Subject: A small rocker for blots, gels and tubes

Hello,

We supply hospital and university laboratories. They wash blots, stain gels and keep tubes mixed, and they need a compact bench rocker: a flat tray that tips from side to side like a seesaw. We expect to sell about 3,000 a year, as a middle-priced instrument.

The tray should take four standard microplates at once (127.76 x 85.48 mm), or dishes, or loose 50 ml tubes, without a separate rack for each. Plan for 4.5 kg of ware with its centre up to 45 mm off the middle. Speed should run from 10 to 90 rocks a minute. The tilt should be adjustable from 8 to 11 degrees each way, without tools and with the ware still in place. When the machine stops or loses power, the tray must stay where it is.

Bench space is short. Everything, with the tray moving, must fit in 320 mm of width, 380 mm of depth and 210 mm of height, not counting ware and supply lead. One person carries it between rooms, so keep it under 4.5 kg.

It will run for days on end, in cold rooms at 4 °C and in incubators at 50 °C. Staff wear gloves and must be able to read the speed and time in a dark room. A 25 ml dish that tips over must not drain into the machine. The surface under the ware must lift out by hand and stand autoclaving at 121 °C; the rest is wiped with 70% ethanol. People will lean on the tray's rim: 60 N there should neither break it nor tip it over.

We already stock the supply, a 24 V adapter with a 5.5 x 2.5 mm barrel plug.

The maker is a small instrument works that uses moulded plastics and sheet metal. There is no budget for press dies, and one person assembles each machine with hand tools.

Regards,
Purchasing, laboratory equipment

The designer's answer:

**What the tray does to its drive**

I size the drive for 5 kg, 50 mm off centre, at 100 rocks a minute, and let the tilt run from 7 to 13 degrees. That leaves margin on the load, top speed and tilt asked for. The steady moment is 49 N x 50 mm = 2.45 N m. At 13 degrees the tray also reverses at 0.227 rad x (10.5/s)² = 25 rad/s².

The hardest single load is a hand on the lowered rim, 144 mm from the pivot. With the ware's centre 60 mm above the pivot, its weight acts on a 57 mm arm.

**Where the pivot goes**

Posts in front of and behind the tray would be simple. At 20 mm thick with 5 mm of play, and with the panel moved forward to make room for the front one, they would stretch a 340 mm machine to 390 mm, over the 380 mm allowed. So the pivot runs front to back through a pedestal under the tray, 117 mm above the bench. The tray's floor is only 27 mm above the pivot, which keeps the machine low and the load's overturning arm short.

**Crank and link, not a motor on the pivot**

A motor on the pivot would have to give the full 2.45 N m plus the reversing torque, and reverse twice a rock. A crank turns one way, and its dead centres end the swing without stops. With a 7 mm throw and a 31 mm arm on the tray side, the link carries 2.45 / 0.031 = 79 N and the crank needs 0.55 N m.

A worm gear motor of 0.9 N m at 110 rpm covers that steady load; the peak with reversal, tall ware and friction has yet to be worked out. Its worm locks itself, so the tray stays put without power; a spur gearbox would need a brake.

With reversal and tall ware, I estimate up to 175 N in the link, still to be tested. With a hand on the rim it is (60 N x 144 mm + 44 N x 57 mm) / 30 mm = about 370 N. A small gearbox shouldn't carry that sideways. The crank therefore has two flanged 608 bearings in an aluminium block, and an Oldham coupling passes only torque.

**Changing the tilt from outside**

A variable crank throw would work, but it sits inside a housing that I want closed against spills. I change the arm on the tray side instead. A steel rail hangs under the tray, and the link's upper pin clamps in its slot. An arm of 57 mm gives asin(7/57) = 7 degrees; 31 mm gives 13.

The slot is an arc of the link's 75 mm length about the motor shaft, so the swing stays even about level at each setting. A lever behind the housing loosens the pin, which slides about 30 mm past engraved degree marks. At 2 N m the M6 thread gives 2 / (0.2 x 0.006) = 1.7 kN, and each clamped face holds about 250 N at a friction of 0.15. The link pushes nearly square to the slot, so at most about a quarter of its force tries to slide the pin.

**Keeping the force out of soft plastic**

A hand on the right rim pulls the pivot upward; on the left it pushes down. Polypropylene screw posts would creep under this at 50 °C. Four aluminium pillars tie the top cover to a 3 mm steel chassis instead. Their spigots pass through deck and cover, so the screws tighten on metal.

The cover itself is glass-filled polypropylene with 14 mm ribs. The link runs 78 mm behind the pivot's middle, while the bushes are 41.5 mm apart. The link alone therefore loads the rear bush with (78 + 20.75) / 41.5 = 2.4 times its force.

The carrier under the tray is 4 mm mild steel, welded to a 3 mm yoke. I estimate that the link's force swings by 190 N each rock. Over the yoke's 60 mm width this makes 190 N x 51 mm / 160 mm³ = 60 MPa at the weld. A 3 mm plate would see 108 MPa, too much for a weld that runs for days. Nor is 60 MPa shown to last: 90 rocks a minute make two million swings in 15 days. The weld's fatigue life must be worked out before release, and the joint widened if it falls short.

**Holding ware and catching spills**

Racks would have to be changed for each kind of ware. A silicone mat with 5 mm spikes takes them all: plates stand on the tips, and a 50 ml tube lies between two rows. Two stretched silicone cords press ware down. Four microplates set in a pinwheel need 128 + 85 = 213 mm, and the mat's field is 248 mm.

The mat's edge stands 8 mm above its floor. At 13 degrees it still holds 0.5 x 8 x 34.7 x 248 mm = 34 ml. The polypropylene tray has no hole in its floor: the inserts for its four thumb screws sit in blind bosses. These bosses float in radial slots in the carrier, because the tray grows more than steel when warm.

Below, kerbs surround the openings in deck and nose, and a collar surrounds the link's slot. I use no gaskets.

**Controls for gloves and dark rooms**

The panel slopes at 32 degrees. It has a 32 mm knob that turns and presses, two touch keys and a vacuum fluorescent display, which makes its own light. The display, encoder and touch springs share one board under the black PC-ABS fascia.

**Making 3,000 a year without press dies**

Housings, cover, fascia, tray, knob and link are injection moulded, which 3,000 a year can carry. That asks for even walls, draft and cored bosses. The mat is compression moulded. Chassis, carrier, yoke and motor bracket are laser cut, and all but the flat chassis are bent; inner bend radii equal the sheet thickness.

The bearing block is milled with one through bore for both bearings. Crank, pivot shaft, tilt pin, sleeve and pillars are turned. The acetal link has both eyes bored after moulding.

The gear motor, coupling, bearings, bushes, clamping lever, encoder, display, switch, socket, feet, cords and screws are bought.

**One person, hand tools**

Feet, switch and socket go on the lower housing. Crank, link, motor, pillars and control board are built on the chassis, which is lowered in and screwed down. The upper housing, with its finished panel, closes over them. The cover is lowered over the link, then come the carrier, pivot shaft and tilt clamp. Tray, mat and cords go on last. The motor's bracket unscrews from above, so the motor can come out through the deck. Hand tools alone aren't shown to be enough for the pressed-in bearings, bushes, clinch nuts and standoffs: these need a bench press, or must come ready fitted.

**Check against the request**

- Space: met. The moving tray sweeps 288 mm of width and reaches 190 mm of height; depth over the cords is 340 mm.
- Tilt of 8 to 11 degrees, without tools: met, with 7 to 13. Changing it with ware in place is not met yet: the tray can stop tilted, and a loaded tray may then move as the pin is loosened, since friction of 0.15 can't hold a quarter of the link's force. A home sensor on the crank must park the tray 7 mm / 81 mm = 0.086 rad or 5 degrees off level, 81 mm being the way from pivot to motor shaft. There the slot's arc centres on the crank pin, so the link pushes square to the slot at every setting; this is to be tested. The sensor's seat beside the crank and its input on the control board have to be worked out.
- Speed: the top is met by the 110 rpm motor, if its torque covers the peak load; steady running at 10 is to be tested.
- 4.5 kg, 45 mm off centre: steady crank torque is 44 N x 45 mm x 7/31 = 0.45 N m against 0.9. Days of running at full tilt are to be tested.
- Tray stays put: met by the worm, but it does not park level. There is no home sensor, so it stops wherever the crank stands.
- Four microplates, dishes and tubes: met. Pushing a 50 ml tube under a cord may take about 5 N, to be tested.
- 25 ml spill: met standing still, with 34 ml; sloshing is to be tested.
- Lift-out surface and autoclaving: met by the loose silicone mat, as silicone stands about 200 °C.
- Mass under 4.5 kg: estimated at 3.7 to 4.0 kg, to be weighed.
- 60 N on the rim: to be tested. The small link bearing and the locked worm are the doubtful pieces. Their makers' static ratings must be checked against 370 N for the bearing and, with the tray level, (60 N x 138 mm + 44 N x 45 mm) x 7/31 = 2.3 N m for the worm; a piece that falls short must be replaced by a larger one. Tipping is close too. With the feet 88 mm from the middle at the sides, 60 N x 49 mm beyond them would be 2.9 N m, against about 3.5 N m from the machine's weight. They stand 96 mm out, which makes it 60 N x 41 mm = 2.5 N m against about 3.8 N m. At the rear the pillars' screws keep them to 85 mm, which makes it 60 N x 46 mm = 2.8 N m against about 3.6 N m.
- 4 to 50 °C and ethanol: to be tested, since nothing is gasketed. How warm motor and electronics get inside the housing at 50 °C is still to be calculated.
- Supply: met with a matching 24 V socket, if the adapter gives 40 W.
- Gloves and dark rooms: to be tested with users.
- Price: not costed.

One weakness remains in the open linkage. At 13 degrees the rail passes about 2 mm from the collar and has no guard. The machine must be switched off before anyone reaches under the tray. As the tilt lever sits just behind, a fixed guard on the top cover must also keep fingers out of that gap. Its opening for the moving pin has to be worked out, and may cost some tilt.

Not yet in the model that follows:
- Guard: no release without it, for safety.
- Home sensor: no release without it either, as the tilt must change under load.

design.py (build123d, millimetres) builds the pieces and their assembly, and ends with product, the parts list, where each made piece names the folder of its shop programs. Its other words: bodies: what moves as one, the first standing still; joins: how the copies of a body hold; joints: a tree, each at 0 in the pose drawn; after: joints that move first; holds_by: the pair that keeps a setting, or hand, or load; loose: taken away before the rest moves; stops: copies that meet at the end of a range; loops: pins that close a linkage; followers: pushed along until they touch; order: each copy with the way it comes from, and how far; show: about six seconds of the product at work; tube: a soft hose that may be pinched shut; prop: only held or worked on; flexes: a piece that bends as the hinge; bends: pressed aside as the other moves; in_place: wound, tied or threaded where it sits; carries: the load of its use; yearly: how many are made in a year; spec: the ratings, loads, sizes and flows of such a product; harnesses: wires and cables with their ends, holds and runs, cut to length. Part 1 of 2:

FILE: design.py
"""Compact digital platform rocker: a worm gear motor rocks the tray through a crank and a link."""
from functools import cache
from math import acos, asin, atan2, cos, degrees, hypot, radians, sin, tan

from build123d import *


# Housing
WALL = 2.5
HALF_W, REAR, FRONT, BOW, BOTTOM_BOW, CORNER = 120, 116, -198, 9, 1, 5
BOTTOM, DECK, STEP = 12, 84, 79
SEAM_Z, SEAM_SLOPE = 46, 3.4  # the seam falls toward the nose
SEAM = Plane(Location((0, 0, SEAM_Z), (SEAM_SLOPE, 0, 0)))
LEAN = 5  # of the upper walls
LAND, COVE = 1, [(0, 0), (0.2, 4.3), (0.5, 7.5), (1, 10)]  # share of the way down, inset
NOSE = [(-111, DECK), (-114, STEP), (-128.5, STEP), (-184, 44.3), (-204, 40.5)]  # y, z
LIP_H, LIP_PLAY = 2, 0.2
DECK_OPENING, NOSE_OPENING = 176, (200, -29, 30.5)  # the nose's in the panel's frame
KERB_T, DECK_KERB, NOSE_KERB = 1.8, 2, 4  # lead spills past both openings
DAM_X, DAM_Y, DAM_H, WEEP = 111, -126, 3, (6, 0.6)  # a dam under the brow, a drain under the fascia's foot
SPRUE_D, DECK_SPRUE = 5, (0, -96)  # stubs stay under the top cover and under the tray
FEET = [(x, y) for x in (-96, 96) for y in (-147, 85)]
TOWERS, TOWER_TOP = [(-50, -121), (50, -121)], 66
BIG, SMALL = (4.2, 3.3, 8.4), (2.9, 2.4, 5.8)  # screws for plastics: thread, pilot, boss
SWITCH_PAD = Plane((115, -133, 23), x_dir=(0, 1, 0), z_dir=(1, 0, -tan(radians(1))))
SOCKET_PAD = Plane((-55, 113, 37), x_dir=(1, 0, 0), z_dir=(0, 1, -tan(radians(1))))
PAD_W, PAD_T = 32, 2
VENT, VENTS_AT = (30, 2.5), (0, -127)  # for warmth and the buzzer
SWITCH_CUT, SOCKET_HOLE, SOCKET_FLATS = (19.2, 13), 12.2, 11.2  # 21 x 15 rocker; M12 barrel socket

# Fascia and what it carries, in the panel's frame: x across, y up the slope, z outward
SLOPE, PANEL_FOOT, CONTROLS = 32, 52, 37.5
PANEL = Location((0, FRONT, PANEL_FOOT), (SLOPE, 0, 0)) * Pos(0, CONTROLS)
CROWN_R = 1250
CREST_Y, BROW_Z, BROW_Y, FASCIA_BACK = -139.5, 85, (-130.5, -124), 44
WINDOW_X, WINDOW, LEDGE = -65.5, (53, 30), 2
KEYS_X, KEY, KEY_HOLE = (-14, 14), 13, 9
BADGE_AT, BADGE = (100.5, -18.5), (28, 10)
FILM, REBATE, BADGE_SEAT, FILM_R, FILM_PLAY = 1, 1.3, 0.4, 1.5, 0.15
KNOB_X, KNOB_D, KNOB_H, KNOB_SKIRT = 66, 32, 11, (31, 3)
KNOB_HOLE, KNOB_COLLAR = 11, (14, 4)  # rises inside the knob and keeps drips from the encoder
PANEL_BOARD, PANEL_BOARD_X, PANEL_BOARD_TOP, PCB = (182, 51), -7, -17.5, 1.6
PANEL_POSTS = [(x, y) for x in (-72, 72) for y in (-21.5, 21.5)]
FASCIA_POSTS = [(x, y) for x in (-106, 106) for y in (-19, 26)]
FASCIA_SEAT = (PANEL.inverse() * Pos(0, *NOSE[2])).position.Z
DISPLAY, DISPLAY_LIFT = (60, 34, 7), 2.5
DISPLAY_PINS = [(2.54 * (i - 2.5), -14) for i in range(6)]
ENCODER_H, ENCODER_SHAFT, ENCODER_PUSH = 6.5, 20, 0.5
ENCODER_PINS = [(-2.5, -7.5), (0, -7.5), (2.5, -7.5), (-2.5, 7), (2.5, 7)]
ENCODER_LUGS, LUG_HOLE, PIN_HOLE = [(-5.6, 0), (5.6, 0)], 2.4, 1
SPRING_D, SPRING_WIRE, SPRING_L = 8, 0.5, -REBATE - PANEL_BOARD_TOP

# Top cover
COVER, COVER_R, COVER_TOP, COVER_T, RECESS, RECESS_W = 208, 10, 89.5, 3, 2.5, 30
COVER_CORNERS = [(x * COVER / 2, y * COVER / 2) for x in (-1, 1) for y in (-1, 1)]
COVER_SCREWS = [(x, y) for x in (-95, 95) for y in (-95, 95)]
PIVOT_Z = 117
PEDESTAL_FOOT, PEDESTAL_HEAD, PEDESTAL_TOP, PEDESTAL_Y, HUMP_R = 54, 25, 119.5, 23.8, 10
BUSH_SEAT, BUSH_D, BUSH_L, BUSH_FLANGE = 22.5, 10, 4.5, 15  # flanged bush 8 x 10 x 5.5 in a reamed H7 seat
COLLAR_X, COLLAR, COLLAR_SLOT, COLLAR_TOP = 48.5, (63, 17), (58, 12.5), 97
RIB_T, RIB_H, RIB_AT, RIB_FRAME = 1.8, 14, (58, 62), 85.5

# Tray and carrier, heights from the pivot
POSE = -5
TRAY, TRAY_BODY, TRAY_SKIRT, TRAY_UNDER, TRAY_FLOOR, TRAY_TOP, TRAY_LIP = 276, 262, 22, 24, 27, 42.5, 5
PEG_D, PEG_L, PEG_PITCH, PEG_ROW = 4, 5, 50, 128.5
MAT, MAT_T, MAT_RIM = 255, 2, 10
SPIKE_D, SPIKE_H, SPIKE_GRID = 2.6, 5, (10, 19.5, 24, 13)
CORD_D, CORDS_X = 3.5, ((-32, -19), (46, 68))  # each at the front and at the rear
SHEET, CARRIER_T, CARRIER = 3, 4, (176, 116)
CARRIER_UNDER = TRAY_UNDER - CARRIER_T
JIG_HOLES, JIG_HOLE = [(-20, 0), (0, 0), (20, 0)], 8  # locate the yoke for welding, and clear the tray's sprue
TRAY_SCREWS = [(x, y) for x in (-47, 47) for y in (-42, 42)]
TRAY_BOSS, BOSS_SLOT, INSERT_D, INSERT_L = 9, (10.4, 9.4), 5, 6  # radial slots let the tray grow when warm
RING_CORD, RING_GAP = 3, 2.5  # O-ring 9 x 3 between thumb screw and carrier
BOSS_TIP = CARRIER_UNDER - RING_GAP
EAR_Y, EAR = BUSH_SEAT + 1.4, [(30, CARRIER_UNDER - 2 * SHEET), (30, 10), (7, -9.5)]
SHAFT_D, SHAFT_PLAY, GROOVE_D, GROOVE_W, CLIP_T = 8, 0.04, 6, 0.75, 0.7  # DIN 6799 size 6
GROOVE_Y = EAR_Y + SHEET + 0.3
SHAFT_FRONT, SHAFT_REAR = -30, 35
STUD_D, STUD_HOLE, STUD_THREAD, WASHER_T = 6, 6.1, 8, 1.6  # M6 on the pivot shaft's rear end and on the tilt pin

# Ware: a 50 ml tube between two rows of spikes, its cap on the tray's rim and its tip low before the left cord
TUBE_D, TUBE_CONE, TUBE_BARREL, TUBE_TIP, TUBE_CAP = 29.3, 15, 87, 4, (35, 13)  # tube 50, 115 long
TUBE_AT, TUBE_SLANT, TUBE_PUSH = (-48, SPIKE_GRID[1] / 2), 10.8, 80  # it stands on the mat with the cone's shoulder
CORD_SWING = 20  # at the rims, when a finger lifts the cord well clear of the ware

MOTOR_X, MOTOR_Z, THROW = 44, 49, 7
LINK_L, LINK_T, LINK_EYE, LINK_BIG, LINK_FLOAT = 75, 8, 15, 22, 2
BEARING_D, BEARING_W, BEARING_SEAT = 16, 5, 15.9  # bearing 625, pressed into the link
TILTS, TICK_W, TICK_DEEP = range(7, 14), 0.4, 0.3
SLOT_OUT, SLOT_IN, SLOT_W = 12.2, -10.3, 6.5  # degrees about the motor: the least and the greatest tilt
RAIL_Y, RAIL_X, RAIL_EDGE, RAIL_ROOT, RAIL_FILLET = 64, (21, 69), 8, TRAY_UNDER - 2 * CARRIER_T, 1.6
SLEEVE_D, SLEEVE_PLAY, SLEEVE_BODY, SLEEVE_L, SLEEVE_CHAMFER, TILT_WASHER = 10, 0.05, 14, 30, 0.6, (16, 4)
PIN_HEAD, PIN_NECK, PIN_FLATS, PIN_L = (14, 3), (9, 2.6), 6.25, CARRIER_T + TILT_WASHER[1] + SLEEVE_L + 7
LEVER_SWING = 93.5  # until it meets the tray, so it can't come off
LINK_Y = RAIL_Y + CARRIER_T + TILT_WASHER[1] + LINK_FLOAT
COLLAR_AT = (COLLAR_X, LINK_Y + LINK_T / 2)

# Drive; lengths on the crank count from the bearing block's front face
BLOCK_W, BLOCK_H, BLOCK_L, BLOCK_TAP = 30, 45, 28, 9
BLOCK_SCREWS = [(x, z) for x in (-10, 10) for z in (6, BLOCK_L - 6)]
JOURNAL_D, JOURNAL_FIT, MAIN_D, MAIN_W, MAIN_FLANGE = 8, 0.005, 22, 7, (25, 1.5)  # flanged bearings F608 on k5, in H7
CRANK_D, CRANK_T, SHOULDER_D, SPACER_L = 22, 9, 11, 3
PIN_SHOULDER, PIN_THREAD = 6, 8  # the crank pin's shoulder ends inside the spacer, so that its head clamps the bearing's inner ring
SHOULDER_AT, CLIP_AT = BLOCK_L + MAIN_FLANGE[1], -MAIN_FLANGE[1] - 0.1 - GROOVE_W
CRANK_FACE = SHOULDER_AT + 1 + CRANK_T
BLOCK_Y = LINK_Y + (LINK_T - BEARING_W) / 2 - SPACER_L - CRANK_FACE
COUPLING_D, COUPLING_L, COUPLING_AT, HUB_L, TONGUE = 25, 26, -4, 8, (11, 4)
STUB_PLAY, STUB_END, FLAT_AT, FLAT_L = 0.02, COUPLING_AT - 10, 3, 9
MOTOR_SHAFT_L, MOTOR_BOSS, MOTOR_CAN, MOTOR_END = 15, 13, 36, -90
MOTOR_HOLES = [(x, y) for x in (-35, 13) for y in (-14, 14)]
MOTOR_Y = BLOCK_Y + COUPLING_AT - COUPLING_L - 5
BRACKET_T, BRACKET_X, BRACKET_TOP, BRACKET_FOOT = 1.5, (-42, 29), 21, 22  # about the motor's shaft
BRACKET_ROOT = 2 * BRACKET_T - BLOCK_H / 2
BRACKET_SCREWS = [(-28, 14), (22, 14)]
CHASSIS_T, CHASSIS_W, CHASSIS_FRONT, SOCKET_NOTCH = 3, 204, -108, (24, 18)
CHASSIS_Z = MOTOR_Z - BLOCK_H / 2 - CHASSIS_T
PILLAR_D, PILLAR_L, PILLAR_TAP = 12, DECK - WALL - CHASSIS_Z - CHASSIS_T, 11
SPIGOT_D, SPIGOT_L = 6.5, WALL + COVER_T - 0.05
CHASSIS_SCREWS = [(x, y) for x in (-88, 88) for y in (-76, 50)]
BOARD, BOARD_AT, STANDOFF_L = (80, 60), (-42, 38), 10
BOARD_HOLES = [(x, y) for x in (-35.5, 35.5) for y in (-25.5, 25.5)]
TIES = {"switch": (-60, -45), "switch front": (30, -98), "panel": (-80, -25), "panel front": (-30, -98)}

UP = (Align.CENTER, Align.CENTER, Align.MIN)
DOWN = (Align.CENTER, Align.CENTER, Align.MAX)


def across(y):
    """Sketch plane with x to the right and z up, at that y; it faces the front."""
    return Plane.XZ.offset(-y)


def both_sides(half):
    return [*half, *[(-u, v) for u, v in reversed(half)]]


def taper(size, z0, z1, draft, radius, at=(0, 0)):
    """A block with round corners that has that size at z0 and narrows toward z1."""
    less = 2 * abs(z1 - z0) * tan(radians(draft))
    with BuildPart() as block:
        for z, d in ((z0, 0), (z1, less)):
            with BuildSketch(Plane((*at, z))):
                RectangleRounded(size[0] - d, size[1] - d, radius)
        loft(ruled=True)
    return block.part


def post(at, d, tip, root, draft=0.6):
    """A round boss that is d across at its tip and widens toward its root."""
    height = abs(root - tip)
    return Solid.make_cone(d / 2, d / 2 + height * tan(radians(draft)), height, Plane((*at, tip), z_dir=(0, 0, root - tip)))


def rib(start, end, root, tip, thick):
    run = Vector(*end) - Vector(*start)
    thin = thick / 2 - abs(tip - root) * tan(radians(1))
    with BuildPart() as web:
        for z, half, short in ((root, thick / 2, 0), (tip, thin, 1)):
            with BuildSketch(Plane(Vector(*start, z) + run / 2, x_dir=run, z_dir=(0, 0, 1))):
                Rectangle(run.length - short, 2 * half)
        loft(ruled=True)
    return web.part


def bend(y, z, x0, x1, t, toward_y, toward_z):
    """A right-angle bend along x about (y, z), of inner radius t, in the quadrant given by two signs."""
    with BuildPart() as corner:
        with BuildSketch(Plane.YZ.offset(x0)), Locations((y, z)):
            Circle(2 * t)
            Circle(t, mode=Mode.SUBTRACT)
            with Locations((toward_y * t, toward_z * t)):
                Rectangle(2 * t, 2 * t, mode=Mode.INTERSECT)
        extrude(amount=x1 - x0)
    return corner.part


# ---------------------------------------------------------------- housing

def plan(inset, radius, bow=BOW):
    """The housing seen from above, with its bowed front."""
    x, rear, front = HALF_W - inset, REAR - inset, FRONT + BOW + inset
    with BuildSketch() as outline:
        with BuildLine():
            Polyline((x, front), (x, rear), (-x, rear), (-x, front))
            ThreePointArc((-x, front), (0, front - bow), (x, front))
        make_face()
        fillet(outline.vertices(), radius)
    return outline.face()


def hull(inset, low=0, high=60):
    """The leaning walls of the upper housing and fascia, between two heights over the seam."""
    rims = [SEAM.offset(h) * plan(inset + h * tan(radians(LEAN)), CORNER - inset) for h in (low, high)]
    return Solid.make_loft([rim.outer_wire() for rim in rims], ruled=True)


def side_view(inset):
    """All that lies under the deck, the step and the sloping nose."""
    with BuildPart() as under:
        with BuildSketch(Plane.YZ):
            Polygon((300, -100), (300, DECK), *NOSE, (-300, NOSE[-1][1]), (-300, -100), align=None)
            if inset:
                offset(amount=-inset, kind=Kind.INTERSECTION)
        extrude(amount=200, both=True)
    return under.part


def pad(face, inset):
    """A flat seat in the coved wall, for the switch or the socket."""
    out = Vector(face.z_dir.X, face.z_dir.Y).normalized()
    middle = face.origin - out * (PAD_W / 2 + (face.origin.Z - BOTTOM - inset) * tan(radians(1)))
    side = PAD_W - 2 * min(inset, PAD_T)
    return taper((side, side), BOTTOM + inset, 60, -1, 4 - inset, (middle.X, middle.Y)).split(SEAM.offset(-LAND / 2), Keep.BOTTOM)


def tub(inset):
    """The coved body of the lower housing; with an inset, the room in it."""
    rims, top = [], SEAM_Z - LAND
    for down, cove in COVE:
        level = Location((0, 0, top + down * (BOTTOM + inset - top)), (SEAM_SLOPE * (1 - down), 0, 0))
        wall = inset * (1 + 0.65 * (1 - down) ** 3)  # wider where the cove lies flatter
        rims.append((level * plan(cove + wall, CORNER + 2 * down - inset, BOW - (BOW - BOTTOM_BOW) * down)).outer_wire())
    with BuildPart() as body:
        add(Solid.make_loft(rims))
        fillet(body.faces().sort_by(Axis.Z)[0].edges(), 4 - inset)
        extrude(Face(rims[0]), LAND + 2 * inset, dir=(0, 0, 1))
        add([pad(SWITCH_PAD, inset), pad(SOCKET_PAD, inset)])
    return body.part


def make_lower_housing():
    floor = BOTTOM + WALL
    with BuildPart() as shell:
        add(tub(0))
        add(hull(WALL + LIP_PLAY, 0, LIP_H))
        add(tub(WALL), mode=Mode.SUBTRACT)
        add([rib(a, b, floor, floor + 4.5, 1.5) for a, b in (FEET[:2], FEET[2:], FEET[::2], FEET[1::2], CHASSIS_SCREWS[::2], CHASSIS_SCREWS[1::2])])
        add([post(at, BIG[2], CHASSIS_Z, floor) for at in FEET + CHASSIS_SCREWS])
        add([post(at, 14, TOWER_TOP, floor, 1) for at in TOWERS])
        add([post(at, 9.5, TOWER_TOP - WALL, BOTTOM, 1) for at in TOWERS], mode=Mode.SUBTRACT)
        with Locations(*[(*at, TOWER_TOP) for at in TOWERS]):
            Hole(2.3, WALL)
        with Locations(*[(*at, CHASSIS_Z) for at in FEET + CHASSIS_SCREWS]):
            Hole(BIG[1] / 2, CHASSIS_Z - BOTTOM)
        with BuildSketch(Plane((*VENTS_AT, BOTTOM))), GridLocations(7, 0, 11, 1):
            SlotOverall(*VENT, rotation=90)
        extrude(amount=WALL, mode=Mode.SUBTRACT)
        with BuildSketch(SWITCH_PAD):
            Rectangle(*SWITCH_CUT)
        extrude(amount=WALL, dir=(1, 0, 0), both=True, mode=Mode.SUBTRACT)
        with BuildSketch(SOCKET_PAD):
            Circle(SOCKET_HOLE / 2)
            Rectangle(SOCKET_HOLE + 1, SOCKET_FLATS, mode=Mode.INTERSECT)
        extrude(amount=WALL, dir=(0, 1, 0), both=True, mode=Mode.SUBTRACT)
    return shell.part


def nose_opening(*levels):
    """The opening in the sloping nose, lofted upright through levels of (height over the slope, growth)."""
    width, front, rear = NOSE_OPENING
    with BuildPart() as opening:
        for height, grow in levels:
            with BuildSketch(Pos(0, 0, height) * PANEL * Pos(0, (front + rear) / 2, FASCIA_SEAT)):
                RectangleRounded(width + 2 * grow, rear - front + 2 * grow, 2 + grow)
        loft(ruled=True)
    return opening.part


def make_upper_housing():
    with BuildPart() as shell:
        add(hull(0))
        add(side_view(0), mode=Mode.INTERSECT)
        fillet(shell.edges().filter_by(lambda e: e.bounding_box().max.Z > DECK - 0.1 and e.bounding_box().min.Z > STEP - 0.1), 1.5)
        add(hull(WALL, -1) & side_view(WALL), mode=Mode.SUBTRACT)
        add([post(at, BIG[2], TOWER_TOP, STEP - WALL) for at in TOWERS])
        add([post(at, BIG[1] - 0.15, STEP - WALL + 0.8, TOWER_TOP) for at in TOWERS], mode=Mode.SUBTRACT)
        add(taper((DECK_OPENING + 2 * KERB_T,) * 2, DECK, DECK + DECK_KERB, 2, 5 + KERB_T))
        add(post(DECK_SPRUE, SPRUE_D, DECK + DECK_KERB, DECK, 1.5))
        add(nose_opening((-1, KERB_T), (NOSE_KERB, KERB_T - 0.1)))
        add(rib((-DAM_X, DAM_Y), (DAM_X, DAM_Y), STEP, STEP + DAM_H, KERB_T))
        add([taper((DECK_OPENING,) * 2, DECK - WALL, DECK + DECK_KERB, -1, 5), nose_opening((-4, 0), (NOSE_KERB + 1, 0.15))], mode=Mode.SUBTRACT)
        with Locations(*[(*at, DECK) for at in COVER_SCREWS]):
            Hole(SPIGOT_D / 2 + 0.55)
        with BuildSketch():
            with Locations(*[tuple((PANEL * Pos(*at, FASCIA_SEAT - WALL / 2)).position)[:2] for at in FASCIA_POSTS]):
                SlotOverall(4.4, 3.3, rotation=90)
        extrude(amount=DECK + 1, mode=Mode.SUBTRACT)
    return shell.part


def crown(inset):
    """All that lies under the fascia's bowed face, crest and brow."""
    drop = inset / cos(radians(SLOPE))
    sag = (HALF_W + 5) ** 2 / (2 * CROWN_R * cos(radians(SLOPE)))
    rows = [(y, PANEL_FOOT + (y - FRONT) * tan(radians(SLOPE)) - drop, sag) for y in (FRONT - 3, CREST_Y)]
    back = BROW_Y[1] - 0.4 * inset
    rows += [(BROW_Y[0], BROW_Z - inset, 0), (back, BROW_Z - inset, 0), (back + 8, BROW_Z - inset - 8, 0)]
    with BuildPart() as under:
        for y, z, fall in rows:
            left, right = (-HALF_W - 5, z - fall), (HALF_W + 5, z - fall)
            with BuildSketch(across(y)):
                with BuildLine():
                    Polyline(left, (left[0], 0), (right[0], 0), right)
                    ThreePointArc(right, (0, z), left) if fall else Line(right, left)
                make_face()
        loft(ruled=True)
    return under.part


def on_face(x, y=0):
    """The place on the fascia's bowed face, square to it."""
    return Pos(0, y, -CROWN_R) * Rot(0, degrees(x / CROWN_R), 0) * Pos(0, 0, CROWN_R)


WINDOW_SEAT = on_face(WINDOW_X) * Pos(0, 0, -REBATE)
KEY_SEATS = [Location((x, 0, -REBATE), (0, 0, 45)) for x in KEYS_X]
BADGE_PLACE = on_face(*BADGE_AT) * Pos(0, 0, -BADGE_SEAT)


def weep():
    return Pos(0, 0, WEEP[1]) * side_view(0) & Pos(0, FRONT, NOSE[-1][1]) * Box(WEEP[0], 10, 10)


def make_fascia():
    with BuildPart() as skin:
        add(hull(0) & crown(0))
        walls = skin.faces().filter_by(lambda f: abs(f.normal_at().Z) < 0.3)
        fillet(walls.edges() & skin.faces().filter_by(lambda f: f.normal_at().Z > 0.3).edges(), 0.8)
        add(hull(WALL) & crown(WALL), mode=Mode.SUBTRACT)
        add([side_view(0), weep()], mode=Mode.SUBTRACT)
    with BuildPart() as fascia:
        add(PANEL.inverse() * skin.part)
        split(bisect_by=across(FASCIA_BACK))  # a land on the back edge
        for places, tip in ((PANEL_POSTS, PANEL_BOARD_TOP), (FASCIA_POSTS, FASCIA_SEAT)):
            for at in places:
                root = on_face(*at).position.Z - 1.8
                add(post(at, SMALL[2], tip, root))
                add(post(at, SMALL[1] + 0.05, tip, root, -0.55), mode=Mode.SUBTRACT)
        add(post((KNOB_X, 0), *KNOB_COLLAR, -3, 1))
        add(post((KNOB_X, 0), KNOB_HOLE, -5, KNOB_COLLAR[1]), mode=Mode.SUBTRACT)
        for seat, (w, h) in ((WINDOW_SEAT, WINDOW), (BADGE_PLACE, BADGE), *[(seat, (KEY, KEY)) for seat in KEY_SEATS]):
            with BuildSketch(seat):
                RectangleRounded(w + 2 * FILM_PLAY, h + 2 * FILM_PLAY, FILM_R + FILM_PLAY)
            extrude(amount=3, dir=(0, 0, 1), mode=Mode.SUBTRACT)
        with BuildSketch():
            with Locations((WINDOW_X, 0)):
                RectangleRounded(WINDOW[0] - 2 * LEDGE, WINDOW[1] - 2 * LEDGE, 1)
            with Locations(*[(x, 0) for x in KEYS_X]):
                Circle(KEY_HOLE / 2)
        extrude(amount=-8, mode=Mode.SUBTRACT)
    return fascia.part


def film(w, h):
    with BuildPart() as piece:
        with BuildSketch():
            RectangleRounded(w, h, FILM_R)
        extrude(amount=FILM)
    return piece.part


def make_window():
    return film(*WINDOW)


def make_key_lens():
    return film(KEY, KEY)


def make_badge():
    return film(*BADGE)


def make_knob():
    skirt_d, skirt_h = KNOB_SKIRT
    ceiling = PANEL_BOARD_TOP + ENCODER_H + ENCODER_SHAFT
    with BuildSketch() as bore:  # 6 mm shaft with a 4.5 mm flat, 0.1 tight
        Circle(2.95)
        with Locations((0, 3.45)):
            Rectangle(6, 4, mode=Mode.SUBTRACT)
    with BuildPart() as knob:
        add(post((0, 0), KNOB_D, KNOB_H, skirt_h, 1))
        fillet(knob.edges().sort_by(Axis.Z)[-1], 0.8)
        add(post((0, 0), skirt_d, 0, skirt_h, 1))
        add(post((0, 0), skirt_d - 2.6, ceiling, 0, 1), mode=Mode.SUBTRACT)
        with BuildSketch(Plane.XY.offset(ceiling)):
            add(bore.sketch)
            offset(amount=1.5)
        extrude(amount=skirt_h - ceiling, taper=1)
        fillet(knob.edges().filter_by_position(Axis.Z, ceiling - 0.1, ceiling + 0.1), 0.5)
        extrude(bore.sketch, ceiling, mode=Mode.SUBTRACT)
        with BuildSketch(Plane.XY.offset(ceiling)), Locations((0, 1.7)), GridLocations(2.4, 0, 2, 1):
            Circle(0.4)  # crush ribs on the flat
        extrude(amount=-5)
    return knob.part


def pedestal(inset):
    """The ridge that carries the pivot; with an inset, the hollow in it."""
    low = COVER_TOP - 1 - inset
    run = (PEDESTAL_FOOT - PEDESTAL_HEAD) / (PEDESTAL_TOP - COVER_TOP)
    flank = [(PEDESTAL_HEAD + (PEDESTAL_TOP - z) * run - inset * hypot(1, run), z) for z in (low, PEDESTAL_TOP - inset)]
    with BuildPart() as ridge:
        with BuildSketch(Plane.XZ) as profile:
            hump = [(HUMP_R + 3 - 0.6 * inset, PEDESTAL_TOP - inset), (HUMP_R - 2 - 0.6 * inset, PIVOT_Z + HUMP_R - inset)]
            Polygon(*both_sides(flank + hump), align=None)
            fillet(profile.vertices().group_by(Axis.Y)[-1], 6 - inset)
        extrude(amount=PEDESTAL_Y + 1, both=True)
        add(taper((COVER, 2 * (PEDESTAL_Y - inset)), low, PIVOT_Z + 2 * HUMP_R, 1.5, 1), mode=Mode.INTERSECT)
    return ridge.part


def cover_room(inset):
    """The hollow under the cover's plate; it leaves a floor under each screw."""
    with BuildPart() as room:
        add(taper((COVER - 2 * inset,) * 2, DECK, COVER_TOP - inset, 2, COVER_R - inset))
        add([taper((RECESS_W + 2 * inset,) * 2, COVER_TOP - inset, DECK, 2, 6 + inset, at) for at in COVER_CORNERS], mode=Mode.SUBTRACT)
    return room.part


def bush_pad(side):
    """Thickens the pedestal's wall to the length of a bush."""
    return taper((14, 3), PIVOT_Z - 7, PIVOT_Z + HUMP_R - 2, -1, 1, (0, side * (BUSH_SEAT - BUSH_L + 1.8)))


def make_top_cover(seat=BUSH_D):
    under, reach = COVER_TOP - COVER_T, RIB_FRAME + 0.3
    with BuildPart() as cover:
        add(taper((COVER, COVER), DECK, COVER_TOP, 3, COVER_R))
        add([taper((RECESS_W, RECESS_W), COVER_TOP - RECESS, COVER_TOP, -10, 6, at) for at in COVER_CORNERS], mode=Mode.SUBTRACT)
        fillet(cover.faces().sort_by(Axis.Z)[-1].edges(), 2)
        add(pedestal(0))
        fillet(cover.faces().filter_by(Axis.Z).filter_by_position(Axis.Z, COVER_TOP - 0.1, COVER_TOP + 0.1)[0].inner_wires()[0].edges(), 3)
        add(taper(COLLAR, COVER_TOP, COLLAR_TOP, 2, 4, COLLAR_AT))
        add([cover_room(COVER_T), pedestal(COVER_T)], mode=Mode.SUBTRACT)
        add(taper(COLLAR_SLOT, COLLAR_TOP, under, -1, 1.5, COLLAR_AT), mode=Mode.SUBTRACT)
        outside, inside = (taper((2 * RIB_FRAME + s * RIB_T,) * 2, under, under - RIB_H, s, 2 + s * RIB_T / 2) for s in (1, -1))
        add(outside - inside)
        for s in (-1, 1):
            x, y, near = s * RIB_AT[0], s * RIB_AT[1], s * PEDESTAL_Y
            runs = [((-reach, near), (reach, near)), ((-reach, y), (reach, y)), ((x, -y), (x, y)), ((0, near), (0, s * reach))]
            add([bush_pad(s), *[rib(a, b, under, under - RIB_H, RIB_T) for a, b in runs]])
            with Locations(Plane((0, s * BUSH_SEAT, PIVOT_Z), z_dir=(0, s, 0))):
                Cylinder(BUSH_FLANGE / 2 + 0.3, 2, align=UP, mode=Mode.SUBTRACT)
                Cylinder(seat / 2, BUSH_L + 1, align=DOWN, mode=Mode.SUBTRACT)
        with Locations(*[(*at, COVER_TOP) for at in COVER_SCREWS]):
            Hole(SPIGOT_D / 2 + 0.25)
    return cover.part


# ---------------------------------------------------------------- platform

def make_tray():
    lip = TRAY_TOP - TRAY_LIP
    with BuildPart() as tray:
        add(taper((TRAY, TRAY), lip, TRAY_TOP, 1, 2))
        fillet(tray.faces().sort_by(Axis.Z)[-1].edges(), 1)
        add(taper((TRAY - 4, TRAY - 4), lip, TRAY_TOP - WALL, 2, 1), mode=Mode.SUBTRACT)
        add(taper((TRAY_BODY, TRAY_BODY), TRAY_SKIRT, TRAY_TOP - WALL, -1.5, 3))
        inside = (TRAY_BODY - 2 * WALL,) * 2
        add([taper(inside, TRAY_FLOOR, TRAY_TOP, -1.5, 2), taper(inside, TRAY_SKIRT, TRAY_UNDER, 2, 1)], mode=Mode.SUBTRACT)
        fillet(tray.edges().filter_by_position(Axis.Z, TRAY_FLOOR - 0.1, TRAY_FLOOR + 0.1), 1)
        peg = post((0, 0), PEG_D, TRAY_SKIRT - PEG_L, TRAY_UNDER, 1)
        with PolarLocations(PEG_ROW, 4), GridLocations(0, PEG_PITCH, 1, 5):
            add(peg.fillet(0.6, [peg.edges().sort_by(Axis.Z)[0]]))
        add(post((0, 0), SPRUE_D, TRAY_SKIRT - PEG_L, TRAY_UNDER, 1.5))
        add([post(at, TRAY_BOSS, BOSS_TIP, TRAY_UNDER) for at in TRAY_SCREWS])
        with Locations(*[(*at, BOSS_TIP) for at in TRAY_SCREWS]):  # blind, so that the floor holds a spill
            Cylinder(INSERT_D / 2, INSERT_L + 1.7, align=UP, mode=Mode.SUBTRACT)
    return tray.part


def make_mat():
    with BuildPart() as spike:
        Cone(SPIKE_D / 2, 0.65, SPIKE_H, align=UP)
        fillet(spike.edges().sort_by(Axis.Z)[-1], 0.5)
    with BuildPart() as mat:
        add(taper((MAT, MAT), 0, MAT_RIM, -1.5, 5))
        fillet(mat.faces().sort_by(Axis.Z)[0].edges(), 1)
        add(taper((MAT - 7, MAT - 7), MAT_T, MAT_RIM, -8, 4), mode=Mode.SUBTRACT)
        fillet(mat.edges().filter_by_position(Axis.Z, MAT_T - 0.1, MAT_T + 0.1), 2)
        fillet(mat.edges().group_by(Axis.Z)[-1], 0.8)
        with Locations((0, 0, MAT_T)), GridLocations(*SPIKE_GRID):
            add(spike.part)
    return mat.part


def cord_path(front, rear, corner):
    """Round the tray, with the top run last; underneath it lies against the corner of an ear or of the rail."""
    r = CORD_D / 2
    end = [(TRAY_BODY / 2 + 0.6 * r, TRAY_SKIRT - r), (TRAY / 2 + r, TRAY_TOP - TRAY_LIP), (TRAY / 2 + r - 0.2, TRAY_TOP + r - 0.1)]
    over = [(rear if y > 0 else front, y, z) for y, z in both_sides(end)]
    with BuildLine() as path:
        FilletPolyline((*corner, RAIL_ROOT - r), *over, radius=r + 1, close=True)
    return path.edges().sort_by(Axis.Z)


def make_cord(*edges):
    """A silicone ring stretched round the tray, or a length of it."""
    with BuildPart() as cord:
        for edge in edges:
            with BuildSketch(Plane(edge @ 0, z_dir=edge % 0)):
                Circle(CORD_D / 2)
            sweep(path=edge)
    return cord.part


def carrier_plate():
    with BuildSketch() as plate:
        RectangleRounded(*CARRIER, 6)
        with Locations((RAIL_X[0], RAIL_Y - CARRIER_T)):
            Rectangle(RAIL_X[1] - RAIL_X[0], 2, align=(Align.MIN, Align.MAX))
        fillet(plate.vertices().filter_by_position(Axis.X, *RAIL_X).group_by(Axis.Y)[0], RAIL_FILLET)
        with Locations(*[Location((x, y), degrees(atan2(y, x))) for x, y in TRAY_SCREWS]):
            SlotOverall(*BOSS_SLOT, mode=Mode.SUBTRACT)
        with Locations(*JIG_HOLES):
            Circle(JIG_HOLE / 2, mode=Mode.SUBTRACT)
    return plate.sketch


def yoke_plate():
    with BuildSketch() as plate:
        Rectangle(2 * EAR[0][0], 2 * (EAR_Y - SHEET))
        with Locations(*JIG_HOLES):
            Circle(JIG_HOLE / 2, mode=Mode.SUBTRACT)
    return plate.sketch


def ear(hole):
    with BuildSketch() as lug:
        Polygon(*both_sides(EAR[::-1]), align=None)
        fillet(lug.vertices().filter_by(lambda v: v.Y < EAR[0][1] - 1), 4)
        Circle(hole / 2, mode=Mode.SUBTRACT)
    return lug.sketch


def on_rail(radius, angle):
    return Vector(MOTOR_X, MOTOR_Z - PIVOT_Z) + Vector(0, radius).rotate(Axis.Z, -angle)


def ticks():
    """A line on the rail's rear face for each degree of tilt, read at the inner edge of the tilt washer"""
    drop = PIVOT_Z - MOTOR_Z
    zero = atan2(MOTOR_X, drop) + asin(TILT_WASHER[0] / 2 / LINK_L)
    angles = [degrees(asin(THROW / sin(radians(tilt)) / hypot(MOTOR_X, drop)) - zero) for tilt in TILTS]
    return [Edge.make_line(on_rail(LINK_L - RAIL_EDGE + 0.8, a), on_rail(LINK_L - SLOT_W / 2 - 0.5, a)) for a in angles]


def rail_slot():
    """The slot is an arc of the link's length about the motor, so the swing stays even at every tilt."""
    motor = on_rail(0, 0)
    past = degrees(asin(PIN_NECK[0] / 2 / LINK_L))
    ends = [on_rail(2 * LINK_L, a) for a in (SLOT_OUT + past, SLOT_IN - past)]
    with BuildSketch() as slot:
        with Locations(motor):
            Circle(LINK_L + SLOT_W / 2)
            Circle(LINK_L - SLOT_W / 2, mode=Mode.SUBTRACT)
        Polygon(motor, *ends, align=None, mode=Mode.INTERSECT)
        fillet(slot.vertices(), RAIL_FILLET)
    return slot.sketch


def rail():
    motor, top = on_rail(0, 0), RAIL_ROOT
    with BuildSketch() as flange:
        Polygon((RAIL_X[0], top), (RAIL_X[0], -12), (RAIL_X[1] - 4, -12), (RAIL_X[1], 4), (RAIL_X[1], top), align=None)
        with Locations(motor):
            Circle(LINK_L - RAIL_EDGE, mode=Mode.SUBTRACT)
        fillet(flange.vertices().filter_by(lambda v: v.Y < 0), 3)
    return flange.sketch


def make_carrier():
    with BuildPart() as carrier:
        extrude(Plane.XY.offset(TRAY_UNDER) * carrier_plate(), CARRIER_T, dir=(0, 0, -1))
        add(bend(RAIL_Y - CARRIER_T, RAIL_ROOT, *RAIL_X, CARRIER_T, 1, 1))
        extrude(across(RAIL_Y) * (rail() - rail_slot()), CARRIER_T, dir=(0, 1, 0))
        with BuildSketch(across(RAIL_Y + CARRIER_T)):
            for tick in ticks():
                SlotCenterPoint(tick @ 0.5, tick @ 1, TICK_W)
        extrude(amount=TICK_DEEP, mode=Mode.SUBTRACT)
    return carrier.part


def make_pivot_yoke():
    half, root = EAR[0]
    with BuildPart() as yoke:
        extrude(Plane.XY.offset(CARRIER_UNDER) * yoke_plate(), SHEET, dir=(0, 0, -1))
        for side, hole in ((-1, SHAFT_D), (1, STUD_HOLE)):
            add(bend(side * (EAR_Y - SHEET), root, -half, half, SHEET, side, 1))
            extrude(across(side * EAR_Y) * ear(hole), SHEET, dir=(0, side, 0))
    return yoke.part


def make_pivot_shaft():
    """A nut clamps the rear ear to its shoulder, so that it turns only in the bushes."""
    with BuildPart() as shaft:
        with Locations((0, 0, SHAFT_FRONT)):
            Cylinder((SHAFT_D - SHAFT_PLAY) / 2, EAR_Y - SHAFT_FRONT, align=UP)
            Cylinder(STUD_D / 2, SHAFT_REAR - SHAFT_FRONT, align=UP)
        rims = shaft.edges().filter_by(GeomType.CIRCLE).sort_by(Axis.Z)
        chamfer([rims[0], rims[-1]], 0.6)
        add(ring(SHAFT_D, GROOVE_D, GROOVE_W).moved(Pos(0, 0, -GROOVE_Y - GROOVE_W)), mode=Mode.SUBTRACT)
    return shaft.part


# ---------------------------------------------------------------- drive

def make_tilt_pin():
    """The flats of its neck run in the rail's slot and keep it from turning."""
    with BuildPart() as pin:
        Cylinder(PIN_HEAD[0] / 2, PIN_HEAD[1], align=DOWN)
        Cylinder(STUD_D / 2, PIN_L, align=UP)
        rims = pin.edges().filter_by(GeomType.CIRCLE).sort_by(Axis.Z)
        chamfer([rims[0], rims[-1]], 0.6)
        with BuildSketch():
            Circle(PIN_NECK[0] / 2)
            Rectangle(PIN_HEAD[0], PIN_FLATS, mode=Mode.INTERSECT)
        extrude(amount=PIN_NECK[1])
    return pin.part


def make_tilt_sleeve():
    """The link's journal. The lever clamps only the rail through it, and hangs clear behind the housing."""
    with BuildPart() as sleeve:
        Cylinder((SLEEVE_D - SLEEVE_PLAY) / 2, SLEEVE_L, align=UP)
        with Locations((0, 0, SLEEVE_L)):
            Cylinder(SLEEVE_BODY / 2, SLEEVE_L - LINK_T - 2 * LINK_FLOAT, align=DOWN)
        rims = sleeve.edges().filter_by(GeomType.CIRCLE).sort_by(Axis.Z)
        chamfer([rims[0], rims[-1]], SLEEVE_CHAMFER)
        Hole(STUD_HOLE / 2)
    return sleeve.part


def make_link(stock=0):
    half, web = LINK_T / 2, 1.25
    with BuildPart() as link:
        for s in (-1, 1):
            add([post((0, 0), LINK_BIG, s * half, 0, 1), post((0, LINK_L), LINK_EYE, s * half, 0, 1)])
            add(rib((0, 0), (0, LINK_L), 0, s * web, LINK_EYE - 4))
            add([rib((x, 0), (x, LINK_L), 0, s * half, thick) for x, thick in ((-5.7, 2.2), (0, 1.8), (5.7, 2.2))])
        with Locations((0, LINK_L)):
            Hole(SLEEVE_D / 2 - stock)
        with Locations((0, 0, BEARING_W / 2)):  # the lip lies between bearing and crank, so the link can't walk off
            Cylinder(BEARING_SEAT / 2 - stock, LINK_T, align=DOWN, mode=Mode.SUBTRACT)
        Hole(BEARING_D / 2 - 1)
    return link.part


def make_crank():
    with BuildPart() as crank:
        with Locations((0, 0, CRANK_FACE)):
            for d, end in ((CRANK_D, CRANK_FACE - CRANK_T), (SHOULDER_D, SHOULDER_AT), (JOURNAL_D + JOURNAL_FIT, CLIP_AT), (JOURNAL_D - STUB_PLAY, STUB_END)):
                Cylinder(d / 2, CRANK_FACE - end, align=DOWN)
        rims = crank.edges().filter_by(GeomType.CIRCLE).sort_by(Axis.Z)
        chamfer([rims[0], rims[-1]], 0.4)
        add(ring(SHOULDER_D, GROOVE_D, GROOVE_W).moved(Pos(0, 0, CLIP_AT)), mode=Mode.SUBTRACT)
        with Locations((FLAT_AT + 1, 0, STUB_END)):  # for the coupling's set screw
            Box(2, JOURNAL_D, FLAT_L, align=UP, mode=Mode.SUBTRACT)
        with Locations((-THROW, 0, CRANK_FACE)):  # M4 for the crank pin
            Hole(2)
    return crank.part


def make_bearing_block():
    """Its two bearings take the link's force; the gear motor gives only torque. Its y points down."""
    with BuildPart() as block:
        Box(BLOCK_W, BLOCK_H, BLOCK_L, align=UP)
        Hole(MAIN_D / 2)
        with Locations(across(BLOCK_H / 2)), Locations(*BLOCK_SCREWS):  # M4
            Hole(2, BLOCK_TAP)
            Hole(1.65, BLOCK_TAP + 2)
    return block.part


def bracket_foot():
    with BuildSketch() as foot:
        with Locations((BRACKET_X[0], 2 * BRACKET_T)):
            Rectangle(BRACKET_X[1] - BRACKET_X[0], BRACKET_FOOT - 2 * BRACKET_T, align=Align.MIN)
        fillet(foot.vertices().group_by(Axis.Y)[-1], 3)
        with Locations(*BRACKET_SCREWS):
            Circle(2.25, mode=Mode.SUBTRACT)
    return foot.sketch


def bracket_face():
    with BuildSketch() as face:
        with Locations((BRACKET_X[0], BRACKET_ROOT)):
            Rectangle(BRACKET_X[1] - BRACKET_X[0], BRACKET_TOP - BRACKET_ROOT, align=Align.MIN)
        fillet(face.vertices().group_by(Axis.Y)[-1], 3)
        Circle(MOTOR_BOSS / 2 + 0.5, mode=Mode.SUBTRACT)
        with Locations(*MOTOR_HOLES):
            Circle(2.25, mode=Mode.SUBTRACT)
    return face.sketch


def make_motor_bracket():
    """Unscrews from above, and comes out with the gear motor through the deck."""
    with BuildPart() as bracket:
        extrude(Plane.XY.offset(-BLOCK_H / 2) * bracket_foot(), BRACKET_T, dir=(0, 0, 1))
        add(bend(2 * BRACKET_T, BRACKET_ROOT, *BRACKET_X, BRACKET_T, -1, -1))
        extrude(across(0) * bracket_face(), BRACKET_T, dir=(0, 1, 0))
    return bracket.part


def make_pillar():
    """Leads the link's force from the cover to the chassis. The screw seats on its spigot, which passes deck and cover."""
    with BuildPart() as pillar:
        Cylinder(PILLAR_D / 2, PILLAR_L, align=UP)
        Cylinder(SPIGOT_D / 2, PILLAR_L + SPIGOT_L, align=UP)
        with Locations((0, 0, 0), (0, 0, PILLAR_L + SPIGOT_L)):  # M4
            Hole(2, PILLAR_TAP)
            Hole(1.65, PILLAR_TAP + 2)
    return pillar.part


def chassis_plate():
    with BuildSketch() as plate:
        with Locations((0, CHASSIS_FRONT)):
            RectangleRounded(CHASSIS_W, CHASSIS_W / 2 - CHASSIS_FRONT, 6, align=(Align.CENTER, Align.MIN))
        with Locations((SOCKET_PAD.origin.X, CHASSIS_W / 2)):  # passes the fitted socket
            RectangleRounded(SOCKET_NOTCH[0], 2 * SOCKET_NOTCH[1], 4, mode=Mode.SUBTRACT)
        with Locations(*CHASSIS_SCREWS):
            Circle(2.4, mode=Mode.SUBTRACT)
        with Locations(*COVER_SCREWS, *[(MOTOR_X + x, BLOCK_Y + z) for x, z in BLOCK_SCREWS]):
            Circle(2.2, mode=Mode.SUBTRACT)
        with Locations((MOTOR_X, MOTOR_Y)), Locations(*BRACKET_SCREWS):
            Circle(2.7, mode=Mode.SUBTRACT)  # M4 clinch nuts
        with Locations(BOARD_AT), Locations(*BOARD_HOLES):
            Circle(2.1, mode=Mode.SUBTRACT)  # M3 clinch standoffs
        with Locations(*TIES.values()), GridLocations(11, 0, 2, 1):
            SlotOverall(6, 3.5, rotation=90, mode=Mode.SUBTRACT)
    return plate.sketch


def make_chassis():
    with BuildPart() as chassis:
        extrude(Plane.XY.offset(CHASSIS_Z) * chassis_plate(), CHASSIS_T, dir=(0, 0, 1))
    return chassis.part


# ---------------------------------------------------------------- electronics

def make_control_board():
    with BuildPart() as board:
        Box(*BOARD, PCB, align=UP)
        with Locations(*BOARD_HOLES):
            Hole(1.6)
    return board.part


def make_panel_board():
    with BuildPart() as board:
        with Locations((PANEL_BOARD_X, 0)):
            Box(*PANEL_BOARD, PCB, align=UP)
        for x, places, d in ((0, PANEL_POSTS, 3.2), (WINDOW_X, DISPLAY_PINS, PIN_HOLE), (KNOB_X, ENCODER_PINS, PIN_HOLE), (KNOB_X, ENCODER_LUGS, LUG_HOLE)):
            with Locations((x, 0)), Locations(*places):
                Hole(d / 2)
    return board.part


def ring(outside, bore, height):
    with BuildPart() as piece:
        Cylinder(outside / 2, height, align=UP)
        Hole(bore / 2)
    return piece.part


def make_touch_spring():
    return ring(SPRING_D, SPRING_D - 2 * SPRING_WIRE, SPRING_L)


# ---------------------------------------------------------------- bought parts

def make_gear_motor():
    with BuildPart() as motor:
        with BuildSketch(), Locations((-11, 0)):  # worm gearbox
            RectangleRounded(58, 40, 3)
        extrude(amount=-MOTOR_CAN - 1)
        with Locations(Plane((MOTOR_END, 0, -MOTOR_CAN / 2 - 0.5), z_dir=(1, 0, 0))):
            Cylinder(MOTOR_CAN / 2, 52, align=UP)
        Cylinder(MOTOR_BOSS / 2, 1, align=UP)
        Hole(JOURNAL_D / 2 + 0.03, 30)
        with Locations(*MOTOR_HOLES):
            Hole(2, 7.5)
    return motor.part


def make_motor_shaft():
    with BuildPart() as shaft:
        with Locations((0, 0, MOTOR_SHAFT_L)):
            Cylinder(JOURNAL_D / 2, MOTOR_SHAFT_L + 30, align=DOWN)
        chamfer(shaft.edges().sort_by(Axis.Z)[-1], 0.4)
        with Locations((FLAT_AT + 1, 0, MOTOR_SHAFT_L)):
            Box(2, JOURNAL_D, 12, align=DOWN, mode=Mode.SUBTRACT)
    return shaft.part

def make_coupling_hub():
    with BuildPart() as hub:
        Cylinder(COUPLING_D / 2, HUB_L + TONGUE[1], rotation=(0, 0, 90), align=UP)
        with Locations((0, 0, HUB_L)), GridLocations(0, TONGUE[0] + COUPLING_D, 1, 2):
            Box(COUPLING_D, COUPLING_D, TONGUE[1], align=UP, mode=Mode.SUBTRACT)
        Hole(JOURNAL_D / 2)
        with Locations(Plane.YZ.shift_origin((0, 0, HUB_L / 2))):
            Cylinder(2, COUPLING_D, align=UP, mode=Mode.SUBTRACT)
    return hub.part


def make_coupling_disc():
    thick = COUPLING_L - 2 * HUB_L
    with BuildPart() as disc:
        Cylinder(COUPLING_D / 2, thick, align=UP)
        with Locations((0, 0, 0), Location((0, 0, thick), (0, 0, 90))):
            Box(COUPLING_D + 1, TONGUE[0], 2 * TONGUE[1] + 0.4, mode=Mode.SUBTRACT)
    return disc.part


def make_display():
    with BuildPart() as module:
        with Locations((0, 0, DISPLAY_LIFT)):
            Box(*DISPLAY, align=UP)
        with GridLocations(0, 28, 1, 2):
            Box(16, 2.5, DISPLAY_LIFT, align=UP)
        with Locations(*DISPLAY_PINS):
            Box(0.6, 0.6, 3, align=DOWN)
    return module.part


def make_encoder():
    with BuildPart() as body:
        Box(12, 15.6, ENCODER_H, align=DOWN)
        Cylinder(3.5, 7, align=UP)
        with Locations((0, 0, -3)):
            Cylinder(2.55, 10, align=UP, mode=Mode.SUBTRACT)
        for places, size in ((ENCODER_PINS, (0.8, 0.4)), (ENCODER_LUGS, (0.6, 2.1))):
            with Locations((0, 0, -ENCODER_H)), Locations(*places):
                Box(*size, 3, align=DOWN)
    return body.part


def make_encoder_shaft():
    with BuildPart() as shaft:
        with Locations((0, 0, ENCODER_SHAFT)):
            Cylinder(2.5, ENCODER_SHAFT + 2.4, align=DOWN)
            Cylinder(3, ENCODER_SHAFT - 7 - ENCODER_PUSH, align=DOWN)
        with Locations((0, 3.5, ENCODER_SHAFT)):
            Box(6, 4, 10, align=DOWN, mode=Mode.SUBTRACT)
    return shaft.part


def make_switch():
    with BuildPart() as housing:
        Box(21, 15, 2, align=UP)
        chamfer(housing.faces().sort_by(Axis.Z)[-1].edges(), 0.5)
        Box(18.9, 12.7, 12.5, align=DOWN)
        with BuildSketch(Plane.XZ):  # snap wedges
            Polygon(*both_sides([(9.4, -8), (10.15, -2.9), (9.4, -1.4)]), align=None)
        extrude(amount=2.8, both=True)
        with Locations((0, 0, 1)):
            Box(16.9, 11.3, 11.2, mode=Mode.SUBTRACT)
            Cylinder(0.65, 12.2, rotation=(90, 0, 0), mode=Mode.SUBTRACT)
        with Locations((0, 0, -12.5), (7, 0, -12.5)):
            Box(0.8, 4.8, 7.5, align=DOWN)
    return housing.part


def make_switch_rocker():
    with BuildPart() as rocker:
        with BuildSketch(Plane.XZ):
            Circle(8.3)
            Polygon((0, 1.3), (-8.5, 2.8), (-8.5, -2), (8.5, -2), (8.5, 2.8), align=None, mode=Mode.INTERSECT)
        extrude(amount=5.5, both=True)
        Cylinder(0.6, 12.1, rotation=(90, 0, 0))
    return rocker.part


def make_socket():
    with BuildPart() as socket:
        Cylinder(6, 14, align=DOWN)
        Box(13, 11, 28, mode=Mode.INTERSECT)
        Cylinder(6.9, 2, align=UP)
        chamfer(socket.edges().sort_by(Axis.Z)[-1], 0.5)
        with Locations((0, 0, -8)):  # barrel plug 5.5 x 2.5
            Cylinder(3.15, 10, align=UP, mode=Mode.SUBTRACT)
            Cylinder(1.22, 9, align=UP)
        with Locations((0, 0, -14)), GridLocations(0, 4, 1, 3):
            Box(2.2, 0.4, 4.5, align=DOWN)
    return socket.part


def hexagon(across_flats, top, depth):
    with BuildPart() as prism:
        with BuildSketch(Plane.XY.offset(top)):
            RegularPolygon(across_flats / 2, 6, major_radius=False)
        extrude(amount=-depth)
    return prism.part


def make_socket_nut():
    with BuildPart() as nut:
        add(hexagon(14, 0, 4.3))
        Hole(6)
    return nut.part


def make_pivot_nut():
    with BuildPart() as nut:
        add(hexagon(10, 5.2, 5.2))
        Hole(STUD_D / 2)
    return nut.part


def make_foot():
    with BuildPart() as foot:
        Cone(8.5, 10, BOTTOM, align=DOWN)
        fillet(foot.edges().sort_by(Axis.Z)[0], 1.2)
        with Locations(Location((0, 0, -BOTTOM), (180, 0, 0))):
            CounterBoreHole(2.15, 4.5, BOTTOM - 3.4)
        add(make_foot_washer(), mode=Mode.SUBTRACT)
    return foot.part


def make_foot_washer():
    with BuildPart() as washer, Locations((0, 0, -3.4)):
        Cylinder(5.3, 1, align=UP)
        Hole(2.15)
    return washer.part


def stepped(bore, lower, upper):
    """A bush or nut of two diameters, (d, height) below and above z = 0."""
    with BuildPart() as piece:
        Cylinder(lower[0] / 2, lower[1], align=DOWN)
        Cylinder(upper[0] / 2, upper[1], align=UP)
        Hole(bore / 2)
    return piece.part


def make_insert():
    with BuildPart() as insert:
        Cylinder(INSERT_D / 2, INSERT_L, align=DOWN)
        Hole(2)
    return insert.part


def make_thumb_screw():
    with BuildPart() as screw:
        with BuildSketch():
            Circle(8)
            with PolarLocations(8.2, 24):
                Circle(0.6, mode=Mode.SUBTRACT)
        extrude(amount=3.5)
        Cylinder(2, INSERT_L, align=DOWN)
    return screw.part


def make_lever_insert():
    with BuildPart() as insert:
        for d, height in ((10.5, 3.5), (8.7, 11.5), (3.4, 16)):
            Cylinder(d / 2, height, align=UP)
        with Locations((0, 0, 16)):
            Cylinder(3.2, 3, align=UP)
        Hole(STUD_D / 2, 10)
    return insert.part


def make_clamp_lever():
    with BuildPart() as lever:
        for x, z, w, h in ((0, 14, 8.7, 7), (13.5, 17.2, 7.6, 5.9), (29, 24, 9, 6.2), (45, 27.2, 9.5, 5.6)):
            with BuildSketch(Plane((x, 0, z), x_dir=(0, 1, 0), z_dir=(1, 0, 0))):
                Ellipse(w / 2, h / 2)
        loft()
        fillet(lever.edges().group_by(Axis.X)[-1], 1.4)
        with Locations((0, 0, 3.5)):
            Cone(7, 6.2, 16.5, align=UP)
            Cylinder(4.4, 8.5, align=UP, mode=Mode.SUBTRACT)
        with Locations((0, 0, 20)):
            CounterBoreHole(1.8, 3.35, 4)
    return lever.part


def make_e_clip():
    with BuildPart() as clip:
        add(ring(12, GROOVE_D, CLIP_T))
        with BuildSketch():
            Polygon((0, 2.6), (0, -2.6), (7, -3), (7, 3), align=None)
        extrude(amount=CLIP_T, mode=Mode.SUBTRACT)
    return clip.part


@cache
def make_pan_screw(d, length, pointed=True):
    head, height = (1.9 * d, 0.83 * d) if pointed else {3: (5.6, 2.4), 4: (8, 3.1)}[d]
    with BuildPart() as screw:
        Cylinder(head / 2, height, align=UP)
        fillet(screw.edges().sort_by(Axis.Z)[-1], 0.75 * height)
        Cylinder(d / 2, length - 0.8 * d * pointed, align=DOWN)
        if pointed:
            with Locations((0, 0, -length)):
                Cone(0.1 * d, d / 2, 0.8 * d, align=UP)
        with Locations((0, 0, height)), PolarLocations(0, 2, angular_range=180):
            Box(d, 0.2 * d, height, mode=Mode.SUBTRACT)
    return screw.part


def make_cover_screw():
    with BuildPart() as screw:
        with BuildSketch(Plane.XZ):
            with BuildLine():
                Polyline((0, 2.5), (0, -8), (2, -8), (2, 0), (4.7, 0), (4.7, 0.4))
                RadiusArc((0, 2.5), (4.7, 0.4), 6.3)
            make_face()
        revolve(axis=Axis.Z)
        with Locations((0, 0, 2.5)), PolarLocations(0, 2, angular_range=180):
            Box(4, 0.8, 3.4, mode=Mode.SUBTRACT)
    return screw.part


def make_set_screw():
    with BuildPart() as screw:
        Cylinder(2, 8, align=DOWN)
        add(hexagon(2, 0, 3), mode=Mode.SUBTRACT)
    return screw.part


def make_crank_pin():
    with BuildPart() as screw:
        Cylinder(2, PIN_THREAD, align=DOWN)
        Cylinder(2.5, PIN_SHOULDER, align=UP)
        with Locations((0, 0, PIN_SHOULDER)):
            Cylinder(4.25, 4, align=UP)
        add(hexagon(2.5, PIN_SHOULDER + 4, 2), mode=Mode.SUBTRACT)
    return screw.part


def make_tube():
    with BuildPart() as tube:
        Cone(TUBE_TIP / 2, TUBE_D / 2, TUBE_CONE, align=DOWN)
        Cylinder(TUBE_D / 2, TUBE_BARREL, align=UP)
        with Locations((0, 0, TUBE_BARREL)):
            Cylinder(TUBE_CAP[0] / 2, TUBE_CAP[1], align=UP)
    return tube.part


# ---------------------------------------------------------------- the linkage as it stands

REARWARD, FORWARD, FLIP = Rot(-90, 0, 0), Rot(90, 0, 0), Rot(180, 0, 0)
PLATFORM = Location((0, 0, PIVOT_Z), (0, POSE, 0))
SLOT_CENTRE = PLATFORM * Pos(MOTOR_X, RAIL_Y, MOTOR_Z - PIVOT_Z)
CLAMP = SLOT_CENTRE * Rot(0, SLOT_OUT, 0) * Pos(0, 0, LINK_L)
EYE = CLAMP.position
REACH = hypot(EYE.X - MOTOR_X, EYE.Z - MOTOR_Z)
CRANK_ANGLE = degrees(atan2(EYE.X - MOTOR_X, EYE.Z - MOTOR_Z) + acos((REACH**2 + THROW**2 - LINK_L**2) / (2 * REACH * THROW)))
MOTOR = Pos(MOTOR_X, MOTOR_Y, MOTOR_Z) * REARWARD
BLOCK = Pos(MOTOR_X, BLOCK_Y, MOTOR_Z) * REARWARD
SPINDLE = MOTOR * Rot(0, 0, CRANK_ANGLE + 180)
CRANK = BLOCK * Rot(0, 0, CRANK_ANGLE + 90)
MAIN_SEATS = [CRANK * FLIP, CRANK * Pos(0, 0, BLOCK_L)]
HUBS = [CRANK * Location((0, 0, COUPLING_AT - COUPLING_L), (0, 0, 90)), CRANK * Pos(0, 0, COUPLING_AT) * FLIP]
CLIPS = [PLATFORM * FORWARD * Location((0, 0, GROOVE_Y), (0, 0, 160)), CRANK * Pos(0, 0, CLIP_AT)]
CRANK_PIN = CRANK * Pos(-THROW, 0, CRANK_FACE)
PIN = CRANK_PIN.position
